We need our own T-shaped plug-on connector for 24 kV cables, together with the bushing it sits on. Switchgear and transformer builders will use it to join one cable core to their tank, in a cramped compartment that can flood. It is only fitted and removed dead, by one fitter with ordinary sockets and a crimping press. Once it is on, he must be able to touch it anywhere. Before he opens the joint he must be able to check that the core is dead, and its outside must stay earthed until it is clear of the bushing. Plan on 30,000 a year.

It carries 630 A at 50 Hz with its metal below 90 °C, and takes a 125 kV impulse and 23 kA for 2 s. Mated, it is IP67. The T may be 100 mm wide and reach 260 mm below the bushing's axis. Everything stays within 280 mm of the tank wall, earth leads aside, and goes no more than 5 mm behind the wall's outer face. With bushing but no cable, 4.2 kg at most. The cable is 300 mm² aluminium, 30.9 to 36.2 mm over its core insulation, and comes from below. The bushing's outside is type C to EN 50180/50181: cone 46 to 56 mm over 90, collar 70, M16 thread. The tank has a 60 mm hole and four M12 bolts on a 100 mm circle. The equipment brings an M16 live rod from behind, insulated to our drawing. There is an M8 earth stud 112 mm from the bushing's centre, and another on an earth bar 425 mm to the side, 333 below and 68 out from the wall.

We mould rubber and cast resin, with a small metal shop. Our rubber presses take two mould halves and three cores at most, and we have one crimping die for small earth wires.

# The design

## What the joint has to survive

- **Voltage.** 24 kV between phases is 24/√3 = 13.9 kV to earth. The 125 kV impulse sizes the insulation.
- **Fault.** The peak is about 2.5 × 23 = 57.5 kA. Current turning the corner pushes the T off its bushing with roughly 10⁻⁷ × 57,500² × ln(200/15) = 0.9 kN.
- **Touch and water.** No live metal may meet outside air, and no surface may float to a voltage.
- **Removal.** The T moves 103.5 mm before its mouth clears the bushing's metal tip. I allow 110 mm, with the earth still connected.

## Getting the cable round the corner

| Choice | At the brief's limits | Result |
|---|---|---|
| Lug in open air | 125 kV needs about 220 mm of air to earth; the T may be 100 wide | loses |
| Solid rubber T | wall to cap is 245.5 mm | chosen |
| Sliding pin contact | only rubber friction resists the 0.9 kN | loses |
| M16 screw through the lug | clamps with about 15.6 kN | chosen |
| Live tail through the tank | a 30 mm rod leaves 15 mm of air in the 60 mm hole, and breaks the 5 mm limit | loses |
| Hollow cone on the tank side | an insulated stem fills it; only a 3 mm spigot stands behind the flange | chosen |

## Solid rubber between two smooth screens

A conductive inner screen surrounds the lug and screw, so the air there is all at one potential. A conductive outer screen is the earthed skin. The field crosses only solid insulation.

The inner screen is 50 mm across and the outer one 74 mm inside, leaving 12 mm. The stress at the inner surface is 13.9/(25 × ln(37/25)) = 1.4 kV/mm in service and 12.8 kV/mm at impulse. The screen's rounded ends see more, and the field there has to be computed before release. Using the full 100 mm width would ease this, but the roughly 1.8 million mm³ envelope would grow by half. That adds about 1 kg of rubber and breaks the mass limit.

The rubber sockets are smaller than what they take: 1.5 mm across on the type C cone and 2 mm on the rear plug. That squeeze keeps out air and water. Between live and earthed screens the interfaces are about 75 mm long on the bushing, 57 on the plug and 69 on the adapter.

## One leg for every core size

A separate adapter spans the cable range. Its 29 mm bore stretches over a 30.9 to 36.2 mm core. At constant rubber volume its 48 mm outside swells to 49.2 to 52.7 mm, tight in the 47.6 mm socket. A conductive stress cone inside it leads the field away from the cut edge of the cable's screen.

## Clamp first, insulate second

At 50 Nm the screw pulls 50/(0.2 × 0.016) = 15.6 kN. Over a 433 mm² contact ring that is 36 MPa. The conical washer is pressed only 0.2 mm, so 0.01 mm of settling costs about 5% of the force.

The insulating plug screws onto the screw's tail at 30 Nm. It should let go at about 24 Nm and the main screw at about 40, so removing the plug leaves the clamp tight.

Our smallest copper section in the main current's path, beside the lug's hole, is 251 mm²: 2.5 A/mm² in service. In a fault, 23,000 × √2/251 = 130 A√s/mm², against about 143 for copper heated from 90 to 250 °C. The aluminium barrel has 474 mm², or 1.3 A/mm².

## Earthing what the hand can reach

The T covers 12 mm of the bushing's collar and leaves 21 mm bare. An earthed metal sleeve lies under that resin and reaches 5 mm beneath the T's mouth. Without it the bare collar would float to kilovolts.

For the dead check, a metal hexagon in the plug's rear faces the live insert across 14.5 mm of epoxy. That small capacitor feeds a detector. In service a conductive cap covers and earths the hexagon.

Two leads use the same 2.5 mm² wire, so one crimping die serves both. The long one has 481 mm free between crimps. With the T pulled back 110 mm, the straight distance is about 447 mm.

The long lead's ring clamps on a steel bush in the T's ear, since on soft rubber alone its nut could only be lightly tightened. The ear is 5.5 mm thick and the bush 5 mm long, so the ring and the washer opposite squeeze the rubber by 0.5 mm, or 9%, and then meet metal.

## Pieces and how we make them

| Piece | Material | Process and what it asks |
|---|---|---|
| Outer and inner screens | conductive EPDM | injected on three cores; the thin outer shell strips off |
| Insulation | insulating EPDM | injected between the screens on three polished cores; no parting line in a socket |
| Stress cone, cap | conductive EPDM | moulded; the cap's lip strips off its core |
| Cable adapter | insulating EPDM | injected onto the stress cone |
| Bushing | cast epoxy | gelled under pressure round its metal; seamless cone |
| Conductor | copper ETP, silvered | turned and tapped at both ends |
| Earth sleeve | aluminium A380 | die cast with draft and round ends, then tapped |
| Lug palm | copper ETP, tinned | forged, faces milled, hole drilled |
| Lug barrel | aluminium 1350 | friction welded as a solid slug, then turned and drilled |
| Clamping screw | CuCr1Zr, tinned | turned from hexagon bar |
| Insulating plug | epoxy moulding compound | transfer moulded round both inserts; its taper is its draft |
| Plug insert | brass C360 | turned |
| Test point | aluminium 6061-T6 | turned from hexagon bar |

At 30,000 a year, dedicated moulds suit the rubber and resin. The metal pieces are simple enough for bar work, one forging and one die casting.

We buy the 68 × 3 NBR O-ring, M16 washers, M5 fasteners, the ear's steel bush, wire and ring terminals.

## From press to compartment

1. Mould both screens, then inject the insulation between them. Mould the adapter on its stress cone.
2. Cast the bushing round conductor and sleeve, and mould the plug round its inserts. Weld and finish the lug.
3. Test every insulating moulding electrically. Push the bush into the T's ear. Crimp the earth leads and screw on their M5 ends.
4. The equipment builder fits his stem, bolts on the bushing and earths its sleeve.
5. On site, slide the adapter onto the prepared core and crimp the lug. Push the greased body over both, then onto the cone.
6. Fit washers and screw at 50 Nm, then the plug at 30 Nm, then the cap. Bolt the long lead to the earth bar, and the cable's screen wires in a lug of their own.

## Check against the brief

| Target | Verdict |
|---|---|
| T width 100 mm | met: 82 |
| Reach below axis 260 mm | met: 228 |
| From tank wall 280 mm | met: 245.5 |
| Behind wall face 5 mm | met: 3 |
| Mass 4.2 kg | met: about 3.7 |
| Type C cone, collar and thread | met: 46 to 56 over 90, collar 70, M16 |
| Tank hole, bolts and M16 rod | met: 59.5 spigot, four 13.5 holes on 100, M16 thread |
| Cable conductor and core range | to be tested at both ends; barrel bore is 23.5 |
| M8 earth studs | met: 8.4 holes; the leads have 481 and 81 mm free for 447 and 48 |
| Earthed until clear | met: about 34 mm of slack at 110 mm travel |
| Sockets and crimping press only | met: a deep 22 mm socket, a 24 mm one, and one for the M8 nuts |
| Three cores, one earth-wire die | met: one core each for cuff, rear and leg; one wire size, 2.5 mm² |
| 30,000 a year | not shown: press cycle times and mould cavities have to be worked out |
| 630 A below 90 °C | to be tested; loss estimated at 10 W |
| 23 kA for 2 s | to be tested for the connector; missed by the 300 mm² cable itself, at 23,000 × √2/300 = 108 A√s/mm² against about 94 for aluminium heated from 90 to 250 °C. Can the buyer's protection clear 23 kA within (94 × 300/23,000)² = 1.5 s, or will he take a larger cable? That needs a new lug and adapter, and the leg checked for room. The equipment's M16 rod, 157 mm² at its thread, misses too, even in copper: 23,000 × √2/157 = 207 against 143. Can he clear the fault within 0.95 s, or give the rod a shank of at least 228 mm², with a shoulder wide enough to bear on our terminal's face outside its 17 mm countersink? |
| 125 kV impulse | to be tested |
| IP67 | to be tested |
| Safe to touch | to be tested, with both leads connected |
| Dead check | to be tested; coupling estimated at 2 pF |

These weak spots remain:

- The bushing must never be energised without its insulated stem, and nothing of ours prevents that: this need is missed. We must ship it with its own insulating plug screwed into the tank-side cone, which stays until the stem replaces it; that costs one more moulding and its own impulse test. Its squeeze in the cone, and a grip to unscrew it by within the 5 mm behind the wall, have to be worked out.
- The adapter is only 0.4 mm over its socket until a cable swells it. Pushing it home then takes an estimated 55 to 185 N, greased.
- The stiff washer forgives little settling. The clamping force left after heat cycles has to be measured, and a softer washer chosen if the contact then runs hot.
- Neither lead can carry cable fault current. The cable's screen wires get their own lug on the earth bar, sized for that screen and crimped on site.

The model that follows doesn't have the tank-side plug yet. I won't release it until that is in, the field at the inner screen's ends is computed and the buyer has answered on the cable and the rod.

design.py (build123d, millimetres) builds the pieces and their assembly, and ends with product, the parts list, where each made piece names the folder of its shop programs. Its other words: bodies: what moves as one, the first standing still; joins: how the copies of a body hold; joints: a tree, each at 0 in the pose drawn; after: joints that move first; holds_by: the pair that keeps a setting, or hand, or load; loose: taken away before the rest moves; order: each copy with the way it comes from, and how far; show: about six seconds of the product at work; stands: false if it is held, hung or bolted down; mounted: what a wall, door or bench holds; comes_out: pulls right out; in_place: wound, tied or threaded where it sits; yearly: how many are made in a year; spec: the ratings, loads, sizes and flows of such a product; tools: tool points with their payload; harnesses: wires and cables with their ends, holds and runs, cut to length.

FILE: design.py
"""24 kV 630 A screened separable T connector on its type C bushing."""

from math import radians, sqrt, tan

from build123d import *


KV, AMPS = 24, 630
AXIS_HEIGHT = 340  # x runs along the barrel and z up the leg, from the point where their axes cross
GRIP, CONE_GRIP = 1, 0.75  # interference a side at a rubber seat, and on the type C cone; the rubber is drawn unstretched

# Outer cone, EN 50180 / EN 50181 type C
CONE_TIP_D, CONE_FOOT_D, CONE_L, COLLAR_D = 46, 56, 90, 70
THREAD, PITCH, THREAD_DEPTH = 16, 2, 29
TAPER = (CONE_FOOT_D - CONE_TIP_D) / 2 / CONE_L

# Bimetal crimp lug, M16, for 300 mm2
LUG_D, PALM_T, PALM_HOLE, PALM_FLAT, PALM_L, PALM_STOCK = 34, 16, 17, 24, 42, 1
BARREL_L, BARREL_BORE, BARREL_DEPTH, BARREL_CHAMFER = 70, 23.5, 56, 1.5
CRIMP_ROOM = 10  # the barrel grows as it is crimped

# Clamping screw and its washers
WASHER_D, WASHER_T = 30, 3
SPRING_T, SPRING_H, SPRING_FREE, SPRING_LAND = 4, 4.5, 4.7, 1
SCREW_AF, SCREW_FACE_D, SCREW_HEX_L, SCREW_L, SCREW_THREAD_L, TAIL_L = 22, 21.8, 8, 48, 30, 18
RELIEF_D, RELIEF_L, THREAD_CHAMFER = 13, 3, 1.5

# Metal that is cast or moulded in. Its knurl lies inside the inner screen, where there is no field
ROD_D, ROD_PROUD, EDGE, KNURL_FROM, KNURL_TO = 30, 1.5, 0.5, 2, 12
KEY_W, KEY_RAMP, KEY_DEPTH, KEY_R, ROD_KEY = 10, 3, 1.5, 6, 42
TAP_DRILL, DRILL_ANGLE, TAP_LEAD, CHIP_ROOM = THREAD - PITCH, 140, 2.5 * PITCH, 2 * PITCH
ROD_TAPPED = THREAD_DEPTH + TAP_LEAD
CUP_D, CUP_L = 26.5, 7  # the plug insert reaches over the screw's hexagon
INSERT_L, INSERT_NOSE, INSERT_PROUD, INSERT_KEY, INSERT_KNURL_TO = 38, 10, 0.5, 14, 7
INSERT_TAPPED = TAIL_L - THREAD_CHAMFER + TAP_LEAD
TEST_AF, TEST_SUNK, TEST_PROUD = 24, 12, 9
TEST_END_D, TEST_NOSE, TEST_CHAMFER, TEST_KEY_AT, TEST_KEY_W = 23, 3, 3, 2, 2
PLUG_L = 64

# Stations along the barrel
CONTACT_X = -PALM_T / 2
TIP_X = CONTACT_X - ROD_PROUD
FOOT_X = TIP_X - CONE_L
SEAT_X = PALM_T / 2 + WASHER_T + SPRING_H
INSERT_X = SEAT_X + SCREW_HEX_L - CUP_L
PLUG_X = INSERT_X + INSERT_PROUD
REAR_X = PLUG_X + PLUG_L

# Bushing
FLANGE_D, FLANGE_T, COLLAR_L = 124, 20, 33
BOLT_CIRCLE, BOLT_HOLE = 100, 13.5
BUSHING_TURN = 15  # the body sits on the cone at any angle
PAD_L, PAD_W, PAD_H = 15, 8, 0.5
FLANGE_X = FOOT_X - COLLAR_L
BACK_X = FLANGE_X - FLANGE_T

# Tank side: an inner cone. The equipment's insulated stem (a rubber cone on an M16 rod) passes through the wall and screws
# into the terminal at its floor, so nothing bare lies in the wall's hole, and the creepage to earth is over 60
WELL_MOUTH_D, WELL_FLOOR_D, WELL_L = 46, 36, 55
SPIGOT_D, SPIGOT_L = 59.5, 3  # centres the flange in a tank hole of 60
ORING_BORE, ORING_CORD, GLAND_D, GLAND_W, GLAND_DEPTH = 68, 3, 69, 4, 2.3
TERMINAL_X = WELL_L - SPIGOT_L - ROD_PROUD  # from the back of the flange
ROD_L = CONTACT_X - BACK_X - TERMINAL_X

# Earth sleeve, cast in under the bare collar and flange. Its arm leaves the flange's far rim as an M5 earth terminal
SLEEVE_D, SLEEVE_T, SLEEVE_FROM, SLEEVE_TO, SLEEVE_DRAFT = 59, 3, 3, 46, 0.6
ARM_X, ARM_T, ARM_W, ARM_PROUD, BOSS_D, BOSS_L = 11, 5, 14, 3, 10, 26
ARM_END = FLANGE_D / 2 + ARM_PROUD
ARM_TAP_DRILL, ARM_TAPPED, ARM_DRILLED = 4.2, 17, 20

# Body
BODY_D, WAIST_D, MOUTH_D, MOUTH_TAPER_L, CUFF_L = 78, 75, 75, 18, 12
WAIST_FROM, WAIST_TO, WAIST_RAMP, SHOULDER_X = -80, -54, 3.5, 57
LEG_D, LEG_END_D, LEG_L, LEG_TAPER_L = 82, 60, 228, 85
BLEND_FROM, BLEND_TO, BLEND_IN, CROTCH_R = -10, 12, 5, 3
KNOB_D, KNOB_NECK_D, KNOB_H, KNOB_T, KNOB_FOOT_R = 20, 15, 7, 4, 2
EAR_BUSH_D, EAR_GRIP = 8, 0.25  # metal bush, EAR_T long; the ear's rubber grips it, and stands proud of each end, by EAR_GRIP
EAR_X, EAR_Z, EAR_R, EAR_T, EAR_TOP, EAR_BOTTOM = -48, -171.5, 6.5, 5, -146, -183
SCREEN_T, LEG_MOUTH_D, ROOM_DROP = 2, 53, 15
FLARE, FLARE_L = 1.5, 6  # lead-in of the cuff and of the leg's mouth
GROOVE_D, GROOVE_TO, GROOVE_RAMP = 76, 63, 1.5  # takes the cap's lip
REAR_BORE = GROOVE_D - 2 * SCREEN_T
MOUTH_X = FOOT_X - CUFF_L

# Inner screen
SHIELD_D, SHIELD_FROM, SHIELD_TO, CHAMBER_D = 50, -24, 24, 38
STEM_D, STEM_BORE, STEM_GRIP_TO, BELL_D, BELL_LAP = 42, 36, -48, 54, 15

# Cable adapter for core insulation of 30.9 to 36.2, as on a 300 mm2 cable
ADAPTER_D, ADAPTER_BORE, ADAPTER_Z = 48, 29, -PALM_L - BARREL_L - CRIMP_ROOM
ADAPTER_GRIP = 0.2  # a side, without a cable; swollen by the core, it grips by 0.8 to 2.5
STRESS_D, STRESS_L, STRESS_TIP = 43, 26, 2.5
KNEE_Z, KNEE_H, KNEE_R = 8, 2, 4
RAMP_L, STEP_Z, CABLE_SCREEN_T = 10, -12, 1
CUFF_Z = CUFF_L - LEG_L
ENTRY_Z = CUFF_Z + RAMP_L

# Cap
CAP_D, CAP_X, CAP_SKIRT_L, CAP_L, CAP_FLAT_D = 82, 59, 23, 34, 25
CAP_T, CAP_BOSS_L, CAP_LIP_D = 2.5, 6, 75

# Earth screws, and ring terminals with a crimp on the strands and a grip on the insulation
EARTH_SCREW, EARTH_SCREW_L, EARTH_HOLE, EARTH_WASHER_D, EARTH_WASHER_T = 5, 16, 5.3, 10, 1
WAVE_WASHER_T = 0.5  # pressed flat; keeps the pressure on the sleeve's terminal
EAR_RING_D, BAR_RING_D, RING_T, RING_NECK, RING_REACH = 9.5, 14, 1, 3.5, 21
CRIMP_D, CRIMP_BORE, CRIMP_L, CRIMP_DENT = 4, 2.3, 5.5, 0.5
RING_GRIP_D, RING_GRIP_BORE, RING_GRIP_L = 4.8, 3.6, 4
RING_BARREL_L = CRIMP_L + RING_GRIP_L

# Earth leads. Their far ends go on the equipment's studs, whose nuts face the fitter
LEAD_WIRE, LEAD_AMPS = "2.5 mm2 flex green-yellow", 0.001  # H07V-K; the screens' charging current, at most
EARTH_STUD, EARTH_STUD_HOLE = 8, 8.4
SCREEN_LEAD_L, SLEEVE_LEAD_L = 500, 100  # as cut
BAR_STUD, BAR_RING_TILT = (-85, 425, BAR_RING_D / 2), 30  # on the earth bar, at the side of the cable compartment
TANK_STUD = (0, 110, -20)  # on the tank wall, from the flange's centre; clear of the key for the sleeve's screw

BASE = (Align.CENTER, Align.CENTER, Align.MIN)
UPRIGHT = Plane(origin=(0, 0, 0), x_dir=(0, 0, 1), z_dir=(0, -1, 0))
ARM_AXIS = Axis((ARM_X, 0, 0), (0, 1, 0))


def section(*corners, plane=Plane.XZ):
    """A half section to revolve. Each corner is (along the axis, radius), with its rounding as a third."""
    with BuildSketch() as half:
        with BuildLine():
            Polyline([c[:2] for c in corners], close=True)
        make_face()
        for along, radius, *rounding in corners:
            if rounding:
                fillet(half.vertices().sort_by_distance((along, radius))[0], rounding[0])
    return plane * half.face()


def cone_r(depth):
    """Radius of the bushing's cone or the plug's, so far from its tip."""
    return CONE_TIP_D / 2 + TAPER * depth


def drill_point(d):
    return d / 2 / tan(radians(DRILL_ANGLE / 2))


def key_groove(at):
    """Corners of a shallow, fully blended groove that locks cast-in metal along its axis."""
    r, root = ROD_D / 2, ROD_D / 2 - KEY_DEPTH
    return [(at, r, KEY_R), (at + KEY_RAMP, root, KEY_R), (at + KEY_W - KEY_RAMP, root, KEY_R), (at + KEY_W, r, KEY_R)]


def leg(radius, *lower, drop=0):
    """The leg, whose top sinks smoothly into the barrel; lower lists its corners on down."""
    start, top = (BLEND_FROM - drop, radius), (BLEND_TO - drop, radius - BLEND_IN)
    with BuildPart() as part:
        with BuildSketch(UPRIGHT):
            with BuildLine():
                TangentArc(start, top, tangent=(1, 0))
                Polyline(start, *lower, (lower[-1][0], 0), (top[0], 0), top)
            make_face()
        revolve(axis=Axis.Z)
    return part.part


def cuff_bore():
    """Corners of the cuff, which flares to pass over the bushing's collar."""
    r = COLLAR_D / 2 - GRIP
    return [(MOUTH_X, 0), (MOUTH_X, r + FLARE), (MOUTH_X + FLARE_L, r), (FOOT_X, r)]


def leg_mouth():
    """Corners of the leg's mouth, which flares to take the adapter's collar."""
    r = LEG_MOUTH_D / 2
    return [(CUFF_Z, r), (FLARE_L - LEG_L, r), (-LEG_L, r + FLARE)]


def barrel_room():
    """What the outer screen encloses along the barrel."""
    waist, body = WAIST_D / 2 - SCREEN_T, BODY_D / 2 - SCREEN_T
    with BuildPart() as room:
        revolve(section(*cuff_bore(), (FOOT_X + 4, waist), (WAIST_TO, waist),
                        (WAIST_TO + WAIST_RAMP, body), (SHOULDER_X - 4, body), (SHOULDER_X - 1, REAR_BORE / 2),
                        (REAR_X, REAR_BORE / 2), (REAR_X, 0)), Axis.X)
    return room.part


def leg_room():
    """What the outer screen encloses down the leg."""
    r, slope = LEG_D / 2 - SCREEN_T, (LEG_D - LEG_END_D) / 2 / LEG_TAPER_L
    return leg(r, (LEG_TAPER_L - LEG_L, r), (CUFF_Z + 6, LEG_END_D / 2 - SCREEN_T + slope * (CUFF_L + 6)), *leg_mouth(), drop=ROOM_DROP)


def cross_bore():
    """Cuff, type C socket, bolt chamber and plug socket."""
    with BuildPart() as bore:
        revolve(section(*cuff_bore(), (FOOT_X, cone_r(CONE_L) - CONE_GRIP, 2), (TIP_X, cone_r(0) - CONE_GRIP),
                        (TIP_X, CHAMBER_D / 2), (PLUG_X, CHAMBER_D / 2), (PLUG_X, cone_r(0) - GRIP),
                        (REAR_X, cone_r(PLUG_L) - GRIP), (REAR_X, 0)), Axis.X)
    return bore.part


def leg_bore():
    """The seat that grips the lug, the room for its crimp, and the adapter's socket with its lead-in."""
    seat, socket = LUG_D / 2 - GRIP, ADAPTER_D / 2 - ADAPTER_GRIP
    with BuildPart() as bore:
        revolve(section((0, 0), (0, seat), (STEM_GRIP_TO, seat), (STEM_GRIP_TO - 6, STEM_BORE / 2), (ADAPTER_Z, STEM_BORE / 2),
                        (ADAPTER_Z, socket), (ENTRY_Z, socket), *leg_mouth(), (-LEG_L, 0), plane=UPRIGHT), Axis.Z)
    return bore.part


def shield():
    """The outside of the inner screen."""
    with BuildPart() as part:
        revolve(section((SHIELD_FROM, 0), (SHIELD_FROM, SHIELD_D / 2, 1.5), (SHIELD_TO, SHIELD_D / 2, 2), (SHIELD_TO, 0)), Axis.X)
        revolve(section((0, 0), (0, STEM_D / 2), (ADAPTER_Z + 18, STEM_D / 2, 10), (ADAPTER_Z + 3, BELL_D / 2, 10),
                        (ADAPTER_Z - BELL_LAP, BELL_D / 2, 3), (ADAPTER_Z - BELL_LAP, 0), plane=UPRIGHT), Axis.Z)
    return part.part


def jacket():
    """The outside of the body: barrel, cap groove, leg, knob and earth ear."""
    body, waist, groove, top = BODY_D / 2, WAIST_D / 2, GROOVE_D / 2, BODY_D / 2 + KNOB_H
    with BuildPart() as part:
        revolve(section((MOUTH_X, 0), (MOUTH_X, MOUTH_D / 2, 1.5), (MOUTH_X + MOUTH_TAPER_L, body, 150), (WAIST_FROM - WAIST_RAMP, body, 4),
                        (WAIST_FROM, waist, 3), (WAIST_TO, waist, 3), (WAIST_TO + WAIST_RAMP, body, 4), (SHOULDER_X - 1.5, body, 2),
                        (SHOULDER_X, groove), (GROOVE_TO, groove, 1), (GROOVE_TO + GROOVE_RAMP, body, 1), (REAR_X, body, 2), (REAR_X, 0)), Axis.X)
        add(leg(LEG_D / 2, (LEG_TAPER_L - LEG_L, LEG_D / 2), (-LEG_L, LEG_END_D / 2)))
        fillet(part.edges().filter_by(GeomType.BSPLINE), CROTCH_R)
        fillet(part.edges().group_by(Axis.Z)[0], 2)
        revolve(section((0, 0), (0, KNOB_NECK_D / 2), (top - KNOB_T, KNOB_NECK_D / 2), (top - KNOB_T, KNOB_D / 2, 1.5),
                        (top, KNOB_D / 2, 2.4), (top, 0), plane=UPRIGHT), Axis.Z)
        fillet(part.edges(Select.NEW), KNOB_FOOT_R)
        with BuildSketch(Plane.XZ):
            with BuildLine():
                CenterArc((EAR_X, EAR_Z), EAR_R, 90, 180)
                Line((SCREEN_T - LEG_D / 2, EAR_TOP), (-LEG_END_D / 2, EAR_BOTTOM))
            make_hull()
            with Locations((EAR_X, EAR_Z)):
                Circle(EAR_BUSH_D / 2 - EAR_GRIP, mode=Mode.SUBTRACT)
        extrude(amount=EAR_T / 2 + EAR_GRIP, both=True)
    return part.part


def make_outer_screen():
    with BuildPart() as screen:
        add(jacket())
        add(barrel_room() + leg_room(), mode=Mode.SUBTRACT)
    return screen.part


def make_inner_screen():
    with BuildPart() as screen:
        add(shield())
        add([cross_bore(), leg_bore()], mode=Mode.SUBTRACT)
    return screen.part


def make_insulation():
    with BuildPart() as insulation:
        add(barrel_room() + leg_room())
        for room in (shield(), cross_bore(), leg_bore()):
            add(room, mode=Mode.SUBTRACT)
    return insulation.part


def stress_section():
    """A ramped collar in the leg's mouth, a step that stops on the cut edge of the cable's screen,
    and a flare that leaves the core tangentially and leads the field outward."""
    bore, collar, r, end = ADAPTER_BORE / 2, LEG_MOUTH_D / 2 + ADAPTER_GRIP, STRESS_D / 2, -RAMP_L - CUFF_L
    seat = bore + CABLE_SCREEN_T
    return section((end, seat, 2), (end, collar, 1), (-RAMP_L, collar), (0, ADAPTER_D / 2), (0, r), (STRESS_L, r, 1.2),
                   (STRESS_L, r - STRESS_TIP, 1.2), (KNEE_Z + KNEE_H, bore + KNEE_H, 3), (KNEE_Z, bore, KNEE_R),
                   (STEP_Z, bore), (STEP_Z, seat), plane=UPRIGHT)


def make_stress_cone():  # z = 0 is the top of the collar's ramp
    with BuildPart() as cone:
        revolve(stress_section(), Axis.Z)
    return cone.part


def make_adapter():  # z = 0 is the top of the collar's ramp
    bore, top = ADAPTER_BORE / 2, ADAPTER_Z - ENTRY_Z
    sleeve = section((0, bore), (0, ADAPTER_D / 2), (top, ADAPTER_D / 2, 3), (top, bore, 1), plane=UPRIGHT)
    with BuildPart() as adapter:
        revolve(sleeve - stress_section(), Axis.Z)
    return adapter.part


def make_cap():  # x = 0 is the rim
    bore, lip, lip_l = BODY_D / 2 - GRIP, CAP_LIP_D / 2, GROOVE_TO - CAP_X
    roof = REAR_X + TEST_PROUD - CAP_X
    hold = TEST_AF / sqrt(3) - GRIP  # grips the test point's corners, and so earths it
    slope = (CAP_L - CAP_SKIRT_L) / (CAP_D - CAP_FLAT_D) * 2
    with BuildPart() as cap:
        revolve(section((0, lip + 1), (0, CAP_D / 2, 1.5), (CAP_SKIRT_L, CAP_D / 2, 1), (CAP_L, CAP_FLAT_D / 2, 2), (CAP_L, 0),
                        (roof, 0), (roof, hold), (roof - CAP_BOSS_L, hold, 1), (roof - CAP_BOSS_L, hold + CAP_T, 1),
                        (CAP_L - CAP_T - slope * (hold + CAP_T - CAP_FLAT_D / 2), hold + CAP_T, 1),
                        (CAP_L - CAP_T - slope * (bore - CAP_FLAT_D / 2), bore, 1),
                        (lip_l + GROOVE_RAMP, bore), (lip_l, lip, 1), (2, lip, 1)), Axis.X)
    return cap.part


def rod_outline():
    r = ROD_D / 2
    return [(0, 0), (0, r, ROD_PROUD), *key_groove(ROD_L - ROD_KEY - KEY_W), (ROD_L - EDGE, r), (ROD_L, r - EDGE), (ROD_L, 0)]


def insert_outline():
    r = ROD_D / 2
    return [(0, 0), (0, r - EDGE), (EDGE, r), *key_groove(INSERT_KEY), (INSERT_L, r, INSERT_NOSE), (INSERT_L, 0)]


def tapped_hole(tapped):
    """Half section of a blind M16 hole from x = 0. The tapped depth includes the tap's lead."""
    r, core, drilled = THREAD / 2, TAP_DRILL / 2, tapped + CHIP_ROOM
    return section((0, 0), (0, r + EDGE), (EDGE, r), (tapped, r), (tapped, core), (drilled, core), (drilled + drill_point(TAP_DRILL), 0))


def make_conductor():  # x = 0 is the tank-side terminal; knurled at the cone's tip, against turning
    hole = tapped_hole(ROD_TAPPED)
    with BuildPart() as rod:
        revolve(section(*rod_outline()), Axis.X)
        revolve([hole, hole.mirror(Plane.YZ.offset(ROD_L / 2))], Axis.X, mode=Mode.SUBTRACT)
    return rod.part


def sleeve_casting():
    """A ring with round ends, and the arm by which the bushing's mould holds it."""
    inside, outside, nose = (SLEEVE_D - SLEEVE_T) / 2, (SLEEVE_D + SLEEVE_T) / 2, SLEEVE_T / 2 - 0.1
    with BuildPart() as casting:
        revolve(section((SLEEVE_FROM, inside, nose), (ARM_X, inside - 2 * SLEEVE_DRAFT), (SLEEVE_TO, inside, nose),
                        (SLEEVE_TO, outside, nose), (ARM_X, outside + SLEEVE_DRAFT), (SLEEVE_FROM, outside, nose)), Axis.X)
        with BuildSketch(Plane.XZ.offset(-ARM_END)):
            with Locations((ARM_X, 0)):
                SlotOverall(ARM_W, ARM_T, rotation=90)
        extrude(amount=ARM_END - SLEEVE_D / 2)
        fillet(casting.edges(Select.NEW), 1)
        revolve(Pos(ARM_X, ARM_END) * Rot(0, 0, -90) * section((0, 0), (0, BOSS_D / 2), (BOSS_L, BOSS_D / 2, 4), (BOSS_L, 0)), ARM_AXIS)
    return casting.part


def make_earth_sleeve():  # x = 0 is the back of the flange
    r, core = EARTH_SCREW / 2, ARM_TAP_DRILL / 2
    hole = section((0, 0), (0, r), (ARM_TAPPED, r), (ARM_TAPPED, core), (ARM_DRILLED, core), (ARM_DRILLED + drill_point(ARM_TAP_DRILL), 0))
    with BuildPart() as sleeve:
        add(sleeve_casting())
        revolve(Pos(ARM_X, ARM_END) * Rot(0, 0, -90) * hole, ARM_AXIS, mode=Mode.SUBTRACT)
    return sleeve.part


def make_bushing():  # x = 0 is the back of the flange
    foot, gland, floor = FLANGE_T + COLLAR_L, GLAND_D / 2, WELL_L - SPIGOT_L
    with BuildPart() as bushing:
        revolve(section((floor, 0), (floor, WELL_FLOOR_D / 2, 2), (-SPIGOT_L, WELL_MOUTH_D / 2, 2), (-SPIGOT_L, SPIGOT_D / 2, 1), (0, SPIGOT_D / 2),
                        (0, gland), (GLAND_DEPTH, gland), (GLAND_DEPTH, gland + GLAND_W), (0, gland + GLAND_W),
                        (0, FLANGE_D / 2, 1), (FLANGE_T, FLANGE_D / 2, 1), (FLANGE_T, COLLAR_D / 2, 1), (foot, COLLAR_D / 2, 1.5),
                        (foot, CONE_FOOT_D / 2, 1), (foot + CONE_L, CONE_TIP_D / 2, 2), (foot + CONE_L, 0)), Axis.X)
        with BuildSketch(Plane.YZ.offset(1)):  # dressed gate and vent pads
            with PolarLocations(FLANGE_D / 2, 2, 90):
                Rectangle(2 * PAD_H, PAD_W)
        extrude(amount=PAD_L)
        with BuildSketch(Plane.YZ):
            with PolarLocations(BOLT_CIRCLE / 2, 4, 45):
                Circle(BOLT_HOLE / 2)
        extrude(amount=FLANGE_T, mode=Mode.SUBTRACT)
        revolve(Pos(TERMINAL_X) * section(*rod_outline()), Axis.X, mode=Mode.SUBTRACT)
        add(sleeve_casting(), mode=Mode.SUBTRACT)
    return bushing.part


def make_plug_insert():  # knurled round its cup
    with BuildPart() as insert:
        revolve(section(*insert_outline()), Axis.X)
        revolve(section((0, 0), (0, CUP_D / 2), (CUP_L, CUP_D / 2, 0.4), (CUP_L, 0)), Axis.X, mode=Mode.SUBTRACT)
        revolve(Pos(CUP_L) * tapped_hole(INSERT_TAPPED), Axis.X, mode=Mode.SUBTRACT)
    return insert.part


def make_test_point():  # x = 0 is the plug's outer face
    r, clear, root = TEST_END_D / 2, TEST_END_D / 2 + TEST_CHAMFER, TEST_AF / 2 - 1
    nose, key = TEST_NOSE - TEST_SUNK, -TEST_KEY_AT
    with BuildPart() as point:
        with BuildSketch(Plane.YZ.offset(-TEST_SUNK)):
            RegularPolygon(TEST_AF / 2, 6, major_radius=False)
        extrude(amount=TEST_SUNK + TEST_PROUD)
        revolve(section((-TEST_SUNK, 0), (-TEST_SUNK, r, TEST_NOSE), (nose + EDGE, r, 0.4), (nose + EDGE, clear),
                        (key - TEST_KEY_W, clear), (key - TEST_KEY_W, root), (key, root), (key, clear),
                        (TEST_PROUD - TEST_CHAMFER / 2, clear), (TEST_PROUD, r), (TEST_PROUD, 0)), Axis.X, mode=Mode.INTERSECT)
    return point.part


def plug_cone():  # x = 0 is the tip
    with BuildPart() as cone:
        revolve(section((0, 0), (0, CONE_TIP_D / 2, 2), (PLUG_L, cone_r(PLUG_L), 1), (PLUG_L, 0)), Axis.X)
    return cone.part


def make_plug():
    with BuildPart() as plug:
        add(plug_cone())
        revolve(Pos(-INSERT_PROUD) * section(*insert_outline()), Axis.X, mode=Mode.SUBTRACT)
        add(Pos(PLUG_L) * make_test_point(), mode=Mode.SUBTRACT)
    return plug.part


def make_clamping_screw():  # x = 0 is the face that bears on the washers
    r, relief, face, end = THREAD / 2, RELIEF_D / 2, SCREW_FACE_D / 2, SCREW_HEX_L + TAIL_L
    clear = face + 2 * THREAD_CHAMFER
    with BuildPart() as screw:
        with BuildSketch(Plane.YZ.offset(-SCREW_L)):
            RegularPolygon(SCREW_AF / 2, 6, major_radius=False)
        extrude(amount=SCREW_L + end)
        revolve(section((-SCREW_L, 0), (-SCREW_L, r - THREAD_CHAMFER), (THREAD_CHAMFER - SCREW_L, r), (0, r, 0.4), (0, face),
                        (THREAD_CHAMFER, clear), (SCREW_HEX_L - THREAD_CHAMFER, clear), (SCREW_HEX_L, face),
                        (SCREW_HEX_L, relief), (SCREW_HEX_L + RELIEF_L, relief), (SCREW_HEX_L + RELIEF_L, r),
                        (end - THREAD_CHAMFER, r), (end, r - THREAD_CHAMFER), (end, 0)), Axis.X, mode=Mode.INTERSECT)
    return screw.part


def palm_forging(length=PALM_L):
    """A round-nosed stub with two flats, which run out at 45 degrees."""
    r, flat = LUG_D / 2, PALM_T / 2 + PALM_STOCK
    with BuildPart() as forging:
        with BuildSketch(UPRIGHT):
            with BuildLine():
                RadiusArc((0, r), (r, 0), r)
                Polyline((r, 0), (-length, 0), (-length, r), (0, r))
            make_face()
        revolve(axis=Axis.Z)
        with BuildSketch(Plane.XZ) as flats:
            Polygon((flat, r), (flat, -PALM_FLAT), (flat + r, -PALM_FLAT - r), (flat + r, r), align=None)
            fillet(flats.vertices().sort_by_distance((flat, -PALM_FLAT))[0], 4)
            mirror(about=Plane.YZ)
        extrude(amount=r, both=True, mode=Mode.SUBTRACT)
    return forging.part


def make_lug_palm():
    with BuildPart() as palm:
        add(palm_forging())
        with Locations(*[(side * (PALM_T + LUG_D) / 2, 0, -PALM_FLAT) for side in (1, -1)]):
            Box(LUG_D, LUG_D, PALM_FLAT + LUG_D, align=BASE, mode=Mode.SUBTRACT)
        Cylinder(PALM_HOLE / 2, LUG_D, rotation=(0, 90, 0), mode=Mode.SUBTRACT)
    return palm.part


def make_lug_barrel():  # z = 0 is the weld
    r, bore, floor = LUG_D / 2, BARREL_BORE / 2, BARREL_DEPTH - BARREL_L
    with BuildPart() as barrel:
        revolve(section((0, 0), (0, r), (BARREL_CHAMFER - BARREL_L, r), (-BARREL_L, r - BARREL_CHAMFER),
                        (-BARREL_L, bore + BARREL_CHAMFER), (BARREL_CHAMFER - BARREL_L, bore),
                        (floor, bore), (floor + drill_point(BARREL_BORE), 0), plane=UPRIGHT), Axis.Z)
    return barrel.part


def make_washer(outside, bore, thickness):  # ISO 7089
    with BuildPart() as washer:
        Cylinder(outside / 2, thickness, align=BASE)
        Hole(bore / 2)
    return washer.part


def make_spring_washer():  # conical; the screw's 16 kN presses it 0.2 down from its free height
    bore, rim = PALM_HOLE / 2, WASHER_D / 2
    with BuildPart() as washer:
        revolve(section((SPRING_H - SPRING_T, bore), (0, rim - SPRING_LAND), (0, rim), (SPRING_T, rim),
                        (SPRING_H, bore + SPRING_LAND), (SPRING_H, bore), plane=UPRIGHT), Axis.Z)
    return washer.part


def make_o_ring():
    with BuildPart() as ring:
        Torus((ORING_BORE + ORING_CORD) / 2, ORING_CORD / 2)
    return ring.part


def make_earth_screw():  # ISO 7380 M5
    with BuildPart() as screw:
        with BuildSketch(Plane.XZ):
            with BuildLine():
                RadiusArc((1.9, 2.75), (4.75, 0.4), 5)
                Polyline((4.75, 0.4), (4.75, 0), (EARTH_SCREW / 2, 0), (EARTH_SCREW / 2, -EARTH_SCREW_L), (0, -EARTH_SCREW_L), (0, 2.75), (1.9, 2.75))
            make_face()
        revolve(axis=Axis.Z)
        with BuildSketch(Plane.XY.offset(2.75)):
            RegularPolygon(1.5, 6, major_radius=False)
        extrude(amount=-2, mode=Mode.SUBTRACT)
    return screw.part


def make_earth_nut():  # ISO 7040 M5, nylon insert
    with BuildPart() as nut:
        with BuildSketch():
            RegularPolygon(4, 6, major_radius=False)
        extrude(amount=4.7)
        Cylinder(3.6, 6.2, align=BASE)
        Hole(EARTH_SCREW / 2)
    return nut.part


def make_ring_terminal(width, hole):  # as crimped; the palm lies on z = 0, the wire leaves along +x
    crimp, grip = RING_REACH - RING_BARREL_L, RING_REACH - RING_GRIP_L
    wire = Axis((0, 0, RING_GRIP_D / 2), (1, 0, 0))
    barrel = section((crimp, CRIMP_BORE / 2), (crimp, CRIMP_D / 2), (grip - EDGE, CRIMP_D / 2), (grip, RING_GRIP_D / 2), (RING_REACH, RING_GRIP_D / 2),
                     (RING_REACH, RING_GRIP_BORE / 2), (grip + EDGE, RING_GRIP_BORE / 2), (grip, CRIMP_BORE / 2))
    with BuildPart() as terminal:
        with BuildSketch():
            Circle(width / 2)
            Polygon((0, -width / 2), (crimp - 3, -RING_NECK / 2), (crimp + 1, -RING_NECK / 2),
                    (crimp + 1, RING_NECK / 2), (crimp - 3, RING_NECK / 2), (0, width / 2), align=None)
            Circle(hole / 2, mode=Mode.SUBTRACT)
        extrude(amount=RING_T)
        revolve(Pos(wire.position) * barrel, wire)
        with Locations(wire.position + (crimp + CRIMP_L / 2, 0, CRIMP_D - CRIMP_DENT)):
            Cylinder(CRIMP_D / 2, CRIMP_D, rotation=(90, 0, 0), mode=Mode.SUBTRACT)  # the crimp's dent
    return terminal.part


def at(x=0, y=0, z=0):
    """A place measured from the crossing of the axes."""
    return Pos(x, y, AXIS_HEIGHT + z)


def m16(male, start, end):
    return {"male": male, "d": THREAD, "pitch": PITCH, "from": [start, 0, 0], "to": [end, 0, 0]}


ALONG_X, TO_FRONT, TO_BACK = Rot(0, 90, 0), Rot(90, 0, 0), Rot(-90, 0, 0)
ON_AXIS = {"at": [0, 0, AXIS_HEIGHT], "axis": [1, 0, 0]}
CAP_OFF, PULL_OFF = 170, 110  # parted dead: cap, plug, screw, then the body
PLUG_OFF, SCREW_OFF = 15 * 360, 58 * 360
FLANGE = at(BACK_X) * Rot(BUSHING_TURN, 0, 0)
EAR_RING = at(EAR_X, EAR_T / 2, EAR_Z) * TO_BACK * Rot(0, 0, 90)
BAR_RING = Pos(BAR_STUD) * ALONG_X * Rot(0, 0, -90 - BAR_RING_TILT)
ARM_RING = FLANGE * Pos(ARM_X, ARM_END) * TO_BACK * Rot(0, 0, 90)
TANK_RING = FLANGE * Pos(TANK_STUD) * ALONG_X
CONDUCTIVE = "carbon-filled conductive EPDM, 50 ohm cm at most"


def ring_end(terminal, place, stud):
    """A lead's end in the ring terminal at that place."""
    mouth = Plane(place * Pos(RING_REACH, 0, RING_GRIP_D / 2))
    return {"drawn": terminal, "by": f"ring M{stud}", "at": list(mouth.origin), "out": list(mouth.x_dir), "row": list(mouth.z_dir)}


if __name__ == "__main__":
    earth_screw, earth_washer = make_earth_screw(), make_washer(EARTH_WASHER_D, EARTH_HOLE, EARTH_WASHER_T)
    ear_terminal, bar_terminal = make_ring_terminal(EAR_RING_D, EARTH_HOLE), make_ring_terminal(BAR_RING_D, EARTH_STUD_HOLE)
    assembly = Compound(children=[
        FLANGE * make_bushing(),  # Bushing-1
        at(BACK_X + TERMINAL_X) * make_conductor(),  # Conductor-1
        FLANGE * make_earth_sleeve(),  # Earth sleeve-1
        at(BACK_X + GLAND_DEPTH - ORING_CORD / 2) * ALONG_X * make_o_ring(),  # O-ring-1
        at() * make_outer_screen(),  # Outer screen-1
        at() * make_insulation(),  # Insulation-1
        at() * make_inner_screen(),  # Inner screen-1
        at() * make_lug_palm(),  # Lug palm-1
        at(z=-PALM_L) * make_lug_barrel(),  # Lug barrel-1
        at(z=ENTRY_Z) * make_adapter(),  # Cable adapter-1
        at(z=ENTRY_Z) * make_stress_cone(),  # Stress cone-1
        at(PALM_T / 2) * ALONG_X * make_washer(WASHER_D, PALM_HOLE, WASHER_T),  # Washer-1
        at(SEAT_X - SPRING_H) * ALONG_X * make_spring_washer(),  # Spring washer-1
        at(SEAT_X) * make_clamping_screw(),  # Clamping screw-1
        at(PLUG_X) * make_plug(),  # Insulating plug-1
        at(INSERT_X) * make_plug_insert(),  # Plug insert-1
        at(REAR_X) * make_test_point(),  # Test point-1
        at(CAP_X) * make_cap(),  # Cap-1
        at(EAR_X, EAR_T / 2, EAR_Z) * TO_FRONT * make_washer(EAR_BUSH_D, EARTH_HOLE, EAR_T),  # Ear bush-1
        at(EAR_X, -EAR_T / 2 - EARTH_WASHER_T, EAR_Z) * TO_FRONT * earth_screw,  # Earth screw-1
        at(EAR_X, -EAR_T / 2, EAR_Z) * TO_FRONT * earth_washer,  # Earth washer-1
        EAR_RING * Pos(0, 0, RING_T) * earth_washer,  # Earth washer-2
        EAR_RING * Pos(0, 0, RING_T + EARTH_WASHER_T) * make_earth_nut(),  # Earth nut-1
        EAR_RING * ear_terminal,  # Ear terminal-1
        BAR_RING * bar_terminal,  # Bar terminal-1
        ARM_RING * ear_terminal,  # Ear terminal-2
        ARM_RING * Pos(0, 0, RING_T) * earth_washer,  # Earth washer-3
        ARM_RING * Pos(0, 0, RING_T + EARTH_WASHER_T) * make_washer(EARTH_WASHER_D, EARTH_HOLE, WAVE_WASHER_T),  # Wave washer-1
        ARM_RING * Pos(0, 0, RING_T + EARTH_WASHER_T + WAVE_WASHER_T) * earth_screw,  # Earth screw-2
        TANK_RING * bar_terminal,  # Bar terminal-2
    ])

product = {
    "name": "24 kV 630 A screened T connector",
    "yearly": 30000,
    "pieces": {
        "Bushing": {"folder": "bushing", "material": "cast epoxy", "finish": "#d42a20 plastic"},
        "Conductor": {"folder": "conductor", "material": "copper ETP", "finish": "silver",
                      "threads": [m16(False, 0, ROD_TAPPED), m16(False, ROD_L, ROD_L - ROD_TAPPED)]},
        "Earth sleeve": {"folder": "earth_sleeve", "material": "aluminium A380", "finish": "aluminium"},
        "O-ring": {"bought": f"ORING {ORING_BORE}x{ORING_CORD}", "material": "rubber NBR"},
        "Outer screen": {"folder": "outer_screen", "material": "rubber EPDM", "compound": CONDUCTIVE, "finish": "#1b1d22 plastic"},
        "Insulation": {"folder": "insulation", "material": "rubber EPDM", "finish": "light grey rubber"},
        "Inner screen": {"folder": "inner_screen", "material": "rubber EPDM", "compound": CONDUCTIVE, "finish": "black rubber"},
        "Lug palm": {"folder": "lug_palm", "material": "copper ETP", "finish": "tin"},
        "Lug barrel": {"folder": "lug_barrel", "material": "aluminium 1350", "finish": "aluminium"},
        "Cable adapter": {"folder": "cable_adapter", "material": "rubber EPDM", "finish": "light grey rubber"},
        "Stress cone": {"folder": "stress_cone", "material": "rubber EPDM", "compound": CONDUCTIVE, "finish": "black rubber"},
        "Washer": {"bought": "ISO7089 M16", "material": "stainless steel", "finish": "stainless steel"},
        "Spring washer": {"bought": f"heavy conical spring washer M16, {PALM_HOLE} x {WASHER_D} x {SPRING_T}, {SPRING_FREE} high when free",
                          "material": "stainless spring steel", "finish": "stainless steel", "grams": 15},
        "Clamping screw": {"folder": "clamping_screw", "material": "copper CuCr1Zr", "finish": "tin",
                           "threads": [m16(True, -SCREW_L, SCREW_THREAD_L - SCREW_L), m16(True, SCREW_HEX_L + TAIL_L, SCREW_HEX_L + RELIEF_L)]},
        "Insulating plug": {"folder": "insulating_plug", "material": "epoxy moulding compound", "finish": "#d42a20 plastic"},
        "Plug insert": {"folder": "plug_insert", "material": "brass C360", "finish": "brass", "threads": [m16(False, CUP_L, CUP_L + INSERT_TAPPED)]},
        "Test point": {"folder": "test_point", "material": "aluminium 6061-T6", "finish": "aluminium"},
        "Cap": {"folder": "cap", "material": "rubber EPDM", "compound": CONDUCTIVE, "finish": "#1b1d22 plastic"},
        "Earth screw": {"bought": "ISO7380 M5x16", "material": "stainless steel", "finish": "stainless steel"},
        "Earth washer": {"bought": "ISO7089 M5", "material": "stainless steel", "finish": "stainless steel"},
        "Wave washer": {"bought": "DIN137 M5", "material": "stainless spring steel", "finish": "stainless steel"},
        "Earth nut": {"bought": "ISO7040 M5", "material": "stainless steel", "finish": "stainless steel"},
        "Ear bush": {"bought": f"plain spacer sleeve, {EARTH_HOLE} x {EAR_BUSH_D} x {EAR_T} long", "material": "stainless steel",
                     "finish": "stainless steel", "grams": 1.1},
        "Ear terminal": {"bought": "long-neck ring terminal with insulation grip, 2.5 mm2, M5", "material": "copper, tinned", "finish": "tin", "grams": 1.5},
        "Bar terminal": {"bought": "long-neck ring terminal with insulation grip, 2.5 mm2, M8", "material": "copper, tinned", "finish": "tin", "grams": 2},
    },
    "bodies": {
        "bushing": ["Bushing-1", "Conductor-1", "Earth sleeve-1", "O-ring-1", "Bar terminal-1",
                    "Ear terminal-2", "Earth washer-3", "Wave washer-1", "Earth screw-2", "Bar terminal-2"],
        "connector": ["Outer screen-1", "Insulation-1", "Inner screen-1", "Lug palm-1", "Lug barrel-1", "Cable adapter-1", "Stress cone-1",
                      "Ear bush-1", "Earth screw-1", "Earth washer-1", "Earth washer-2", "Earth nut-1", "Ear terminal-1"],
        "screw": ["Clamping screw-1", "Washer-1", "Spring washer-1"],  # the washers lie loose on the shank, and don't turn with it
        "plug": ["Insulating plug-1", "Plug insert-1", "Test point-1"],
        "cap": ["Cap-1"],
    },
    "joins": [
        ["Bushing-1", "Conductor-1", "overmould"],
        ["Bushing-1", "Earth sleeve-1", "overmould"],
        ["Insulation-1", "Outer screen-1", "overmould"],
        ["Insulation-1", "Inner screen-1", "overmould"],
        ["Cable adapter-1", "Stress cone-1", "overmould"],
        ["Insulating plug-1", "Plug insert-1", "overmould"],
        ["Insulating plug-1", "Test point-1", "overmould"],
        ["Lug palm-1", "Lug barrel-1", "weld"],  # an inertia friction weld, in the solid state, not a fusion weld
        ["Lug palm-1", "Inner screen-1", "press"],  # pushed by hand into greased rubber, and separable
        ["Cable adapter-1", "Insulation-1", "press"],  # likewise
        ["Ear bush-1", "Outer screen-1", "press"],  # pushed into the ear's rubber, and held there by the earth screw
        ["O-ring-1", "Bushing-1", "press"],  # stretched into its groove; the tank wall squeezes it by 23%
    ],
    "joints": [
        # The cap snaps on and pulls off by hand. The plug's thread lets go after 9 turns, and the screw's after 12.
        {"name": "cap", "type": "slide", "on": "connector", "moves": "cap", **ON_AXIS, "range": [0, CAP_OFF], "loose": True,
         "holds_by": ["Cap-1", "Outer screen-1"]},
        {"name": "plug", "type": "screw", "on": "screw", "moves": "plug", **ON_AXIS, "pitch": PITCH, "range": [0, PLUG_OFF],
         "comes_out": True, "after": {"cap": CAP_OFF}},
        {"name": "screw", "type": "screw", "on": "bushing", "moves": "screw", **ON_AXIS, "pitch": PITCH, "range": [0, SCREW_OFF],
         "comes_out": True, "after": {"cap": CAP_OFF, "plug": PLUG_OFF}},
        {"name": "pull", "type": "slide", "on": "bushing", "moves": "connector", **ON_AXIS, "range": [0, PULL_OFF], "comes_out": True,
         "holds_by": ["Insulation-1", "Bushing-1"], "after": {"cap": CAP_OFF, "plug": PLUG_OFF, "screw": SCREW_OFF}},
    ],
    "harnesses": [  # each lead is crimped at both ends on the bench; its M5 end is screwed on in the factory, its M8 end on site
        {"name": "Screen earth lead", "after": "Ear terminal-1",  # hangs free, and stays on the earth bar while the body is pulled off
         "ends": {"ear": {"on": "Outer screen-1", **ring_end("Ear terminal-1", EAR_RING, EARTH_SCREW)},
                  "bar": {"on": "Bar terminal-1", **ring_end("Bar terminal-1", BAR_RING, EARTH_STUD), "after": "Bar terminal-1"}},
         "runs": [["ear", SCREEN_LEAD_L - 2 * RING_BARREL_L, "bar"]],
         "wires": [["PE", "ear.1", "bar.1", LEAD_WIRE, LEAD_AMPS]]},
        {"name": "Sleeve earth lead", "after": "Ear terminal-2",  # hangs in a U, so that water runs away from both crimps
         "ends": {"sleeve": {"on": "Earth sleeve-1", **ring_end("Ear terminal-2", ARM_RING, EARTH_SCREW)},
                  "tank": {"on": "Bar terminal-2", **ring_end("Bar terminal-2", TANK_RING, EARTH_STUD), "after": "Bar terminal-2"}},
         "runs": [["sleeve", SLEEVE_LEAD_L - 2 * RING_BARREL_L, "tank"]],
         "wires": [["PE", "sleeve.1", "tank.1", LEAD_WIRE, LEAD_AMPS]]},
    ],
    "order": [
        {"put": ["Conductor-1", "Earth sleeve-1"]},
        {"put": ["Bushing-1"], "from": [1, 0, 0], "travel": 160},
        {"put": ["O-ring-1"], "from": [-1, 0, 0], "travel": 10},
        *[{"put": [copy], "from": list(Plane(ARM_RING).z_dir), "travel": 25} for copy in ("Ear terminal-2", "Earth washer-3", "Wave washer-1", "Earth screw-2")],
        {"put": ["Bar terminal-2"], "from": [1, 0, 0], "travel": 20},
        {"group": "body", "steps": [
            {"put": ["Outer screen-1"]},
            {"put": ["Inner screen-1"], "from": [0, 0, -1], "travel": 260},
            {"put": ["Insulation-1"], "in_place": "poured"},  # injected and cured
            {"put": ["Ear bush-1"], "from": [0, -1, 0], "travel": 50},
            {"put": ["Earth washer-1"], "from": [0, -1, 0], "travel": 50},
            {"put": ["Earth screw-1"], "from": [0, -1, 0], "travel": 60},
            {"put": ["Ear terminal-1"], "from": [0, 1, 0], "travel": 50},
            {"put": ["Earth washer-2"], "from": [0, 1, 0], "travel": 50},
            {"put": ["Earth nut-1"], "from": [0, 1, 0], "travel": 50},
            {"group": "lug", "steps": [{"put": ["Lug palm-1"]}, {"put": ["Lug barrel-1"], "from": [0, 0, -1], "travel": 20}]},
            {"put": ["@lug"], "from": [0, 0, -1], "travel": 250},
            {"group": "adapter", "steps": [{"put": ["Stress cone-1"]}, {"put": ["Cable adapter-1"], "in_place": "poured"}]},  # injected
            {"put": ["@adapter"], "from": [0, 0, -1], "travel": 125}]},  # on site, lug and adapter go in together, on the cable
        {"put": ["@body"], "from": [1, 0, 0], "travel": 115},
        {"put": ["Washer-1"], "from": [1, 0, 0], "travel": 80},
        {"put": ["Spring washer-1"], "from": [1, 0, 0], "travel": 80},
        {"put": ["Clamping screw-1"], "from": [1, 0, 0], "travel": 120},
        {"group": "plug", "steps": [{"put": ["Plug insert-1", "Test point-1"]}, {"put": ["Insulating plug-1"], "from": [0, 0, 1], "travel": 60}]},  # moulded round both
        {"put": ["@plug"], "from": [1, 0, 0], "travel": 75},
        {"put": ["Cap-1"], "from": [1, 0, 0], "travel": 40},
        {"put": ["Bar terminal-1"], "from": [1, 0, 0], "travel": 20},
    ],
    "show": [
        {"move": {"cap": CAP_OFF}, "seconds": 0.8},
        {"move": {"plug": PLUG_OFF}, "seconds": 0.8},
        {"move": {"screw": SCREW_OFF}, "seconds": 1},
        {"move": {"pull": PULL_OFF}, "seconds": 1},
        {"move": {"pull": 0}, "seconds": 1},
        {"move": {"screw": 0}, "seconds": 1},
        {"move": {"plug": 0}, "seconds": 0.8},
        {"move": {"cap": 0}, "seconds": 0.8},
    ],
    "stands": False,
    "mounted": ["Bushing-1", "Bar terminal-2"],  # bolted to the equipment's tank wall, and to its earth stud
    "spec": {
        "mates": [["Bushing-1", "cone C"], ["Inner screen-1", "elbow C", [FOOT_X, 0, AXIS_HEIGHT], [1, 0, 0]],
                  ["Lug palm-1", "lug M16"], ["Bar terminal-1", "lug M8"], ["Bar terminal-2", "lug M8"],
                  ["Bushing-1", "PCD 100"], ["Conductor-1", "M16"]],
        "swap": {"pull": [1, 0, 0], "grip": "Outer screen-1", "release": "screw", "live": False, "tools": True},
        # The ratings hold with a cable fitted; the mass includes the bushing.
        "volts": 1000 * KV, "amps": AMPS, "hz": 50, "ka": 23, "bil_kv": 125, "watts_lost": 10, "ip": 67, "grams": 3700,
        # The screw is fitted at 50 Nm and the plug at 30, so that the plug always lets go first. Both bear 50.
        "loads": [{"joint": "screw", "newton_metres": 50}, {"joint": "plug", "newton_metres": 50}],
    },
}
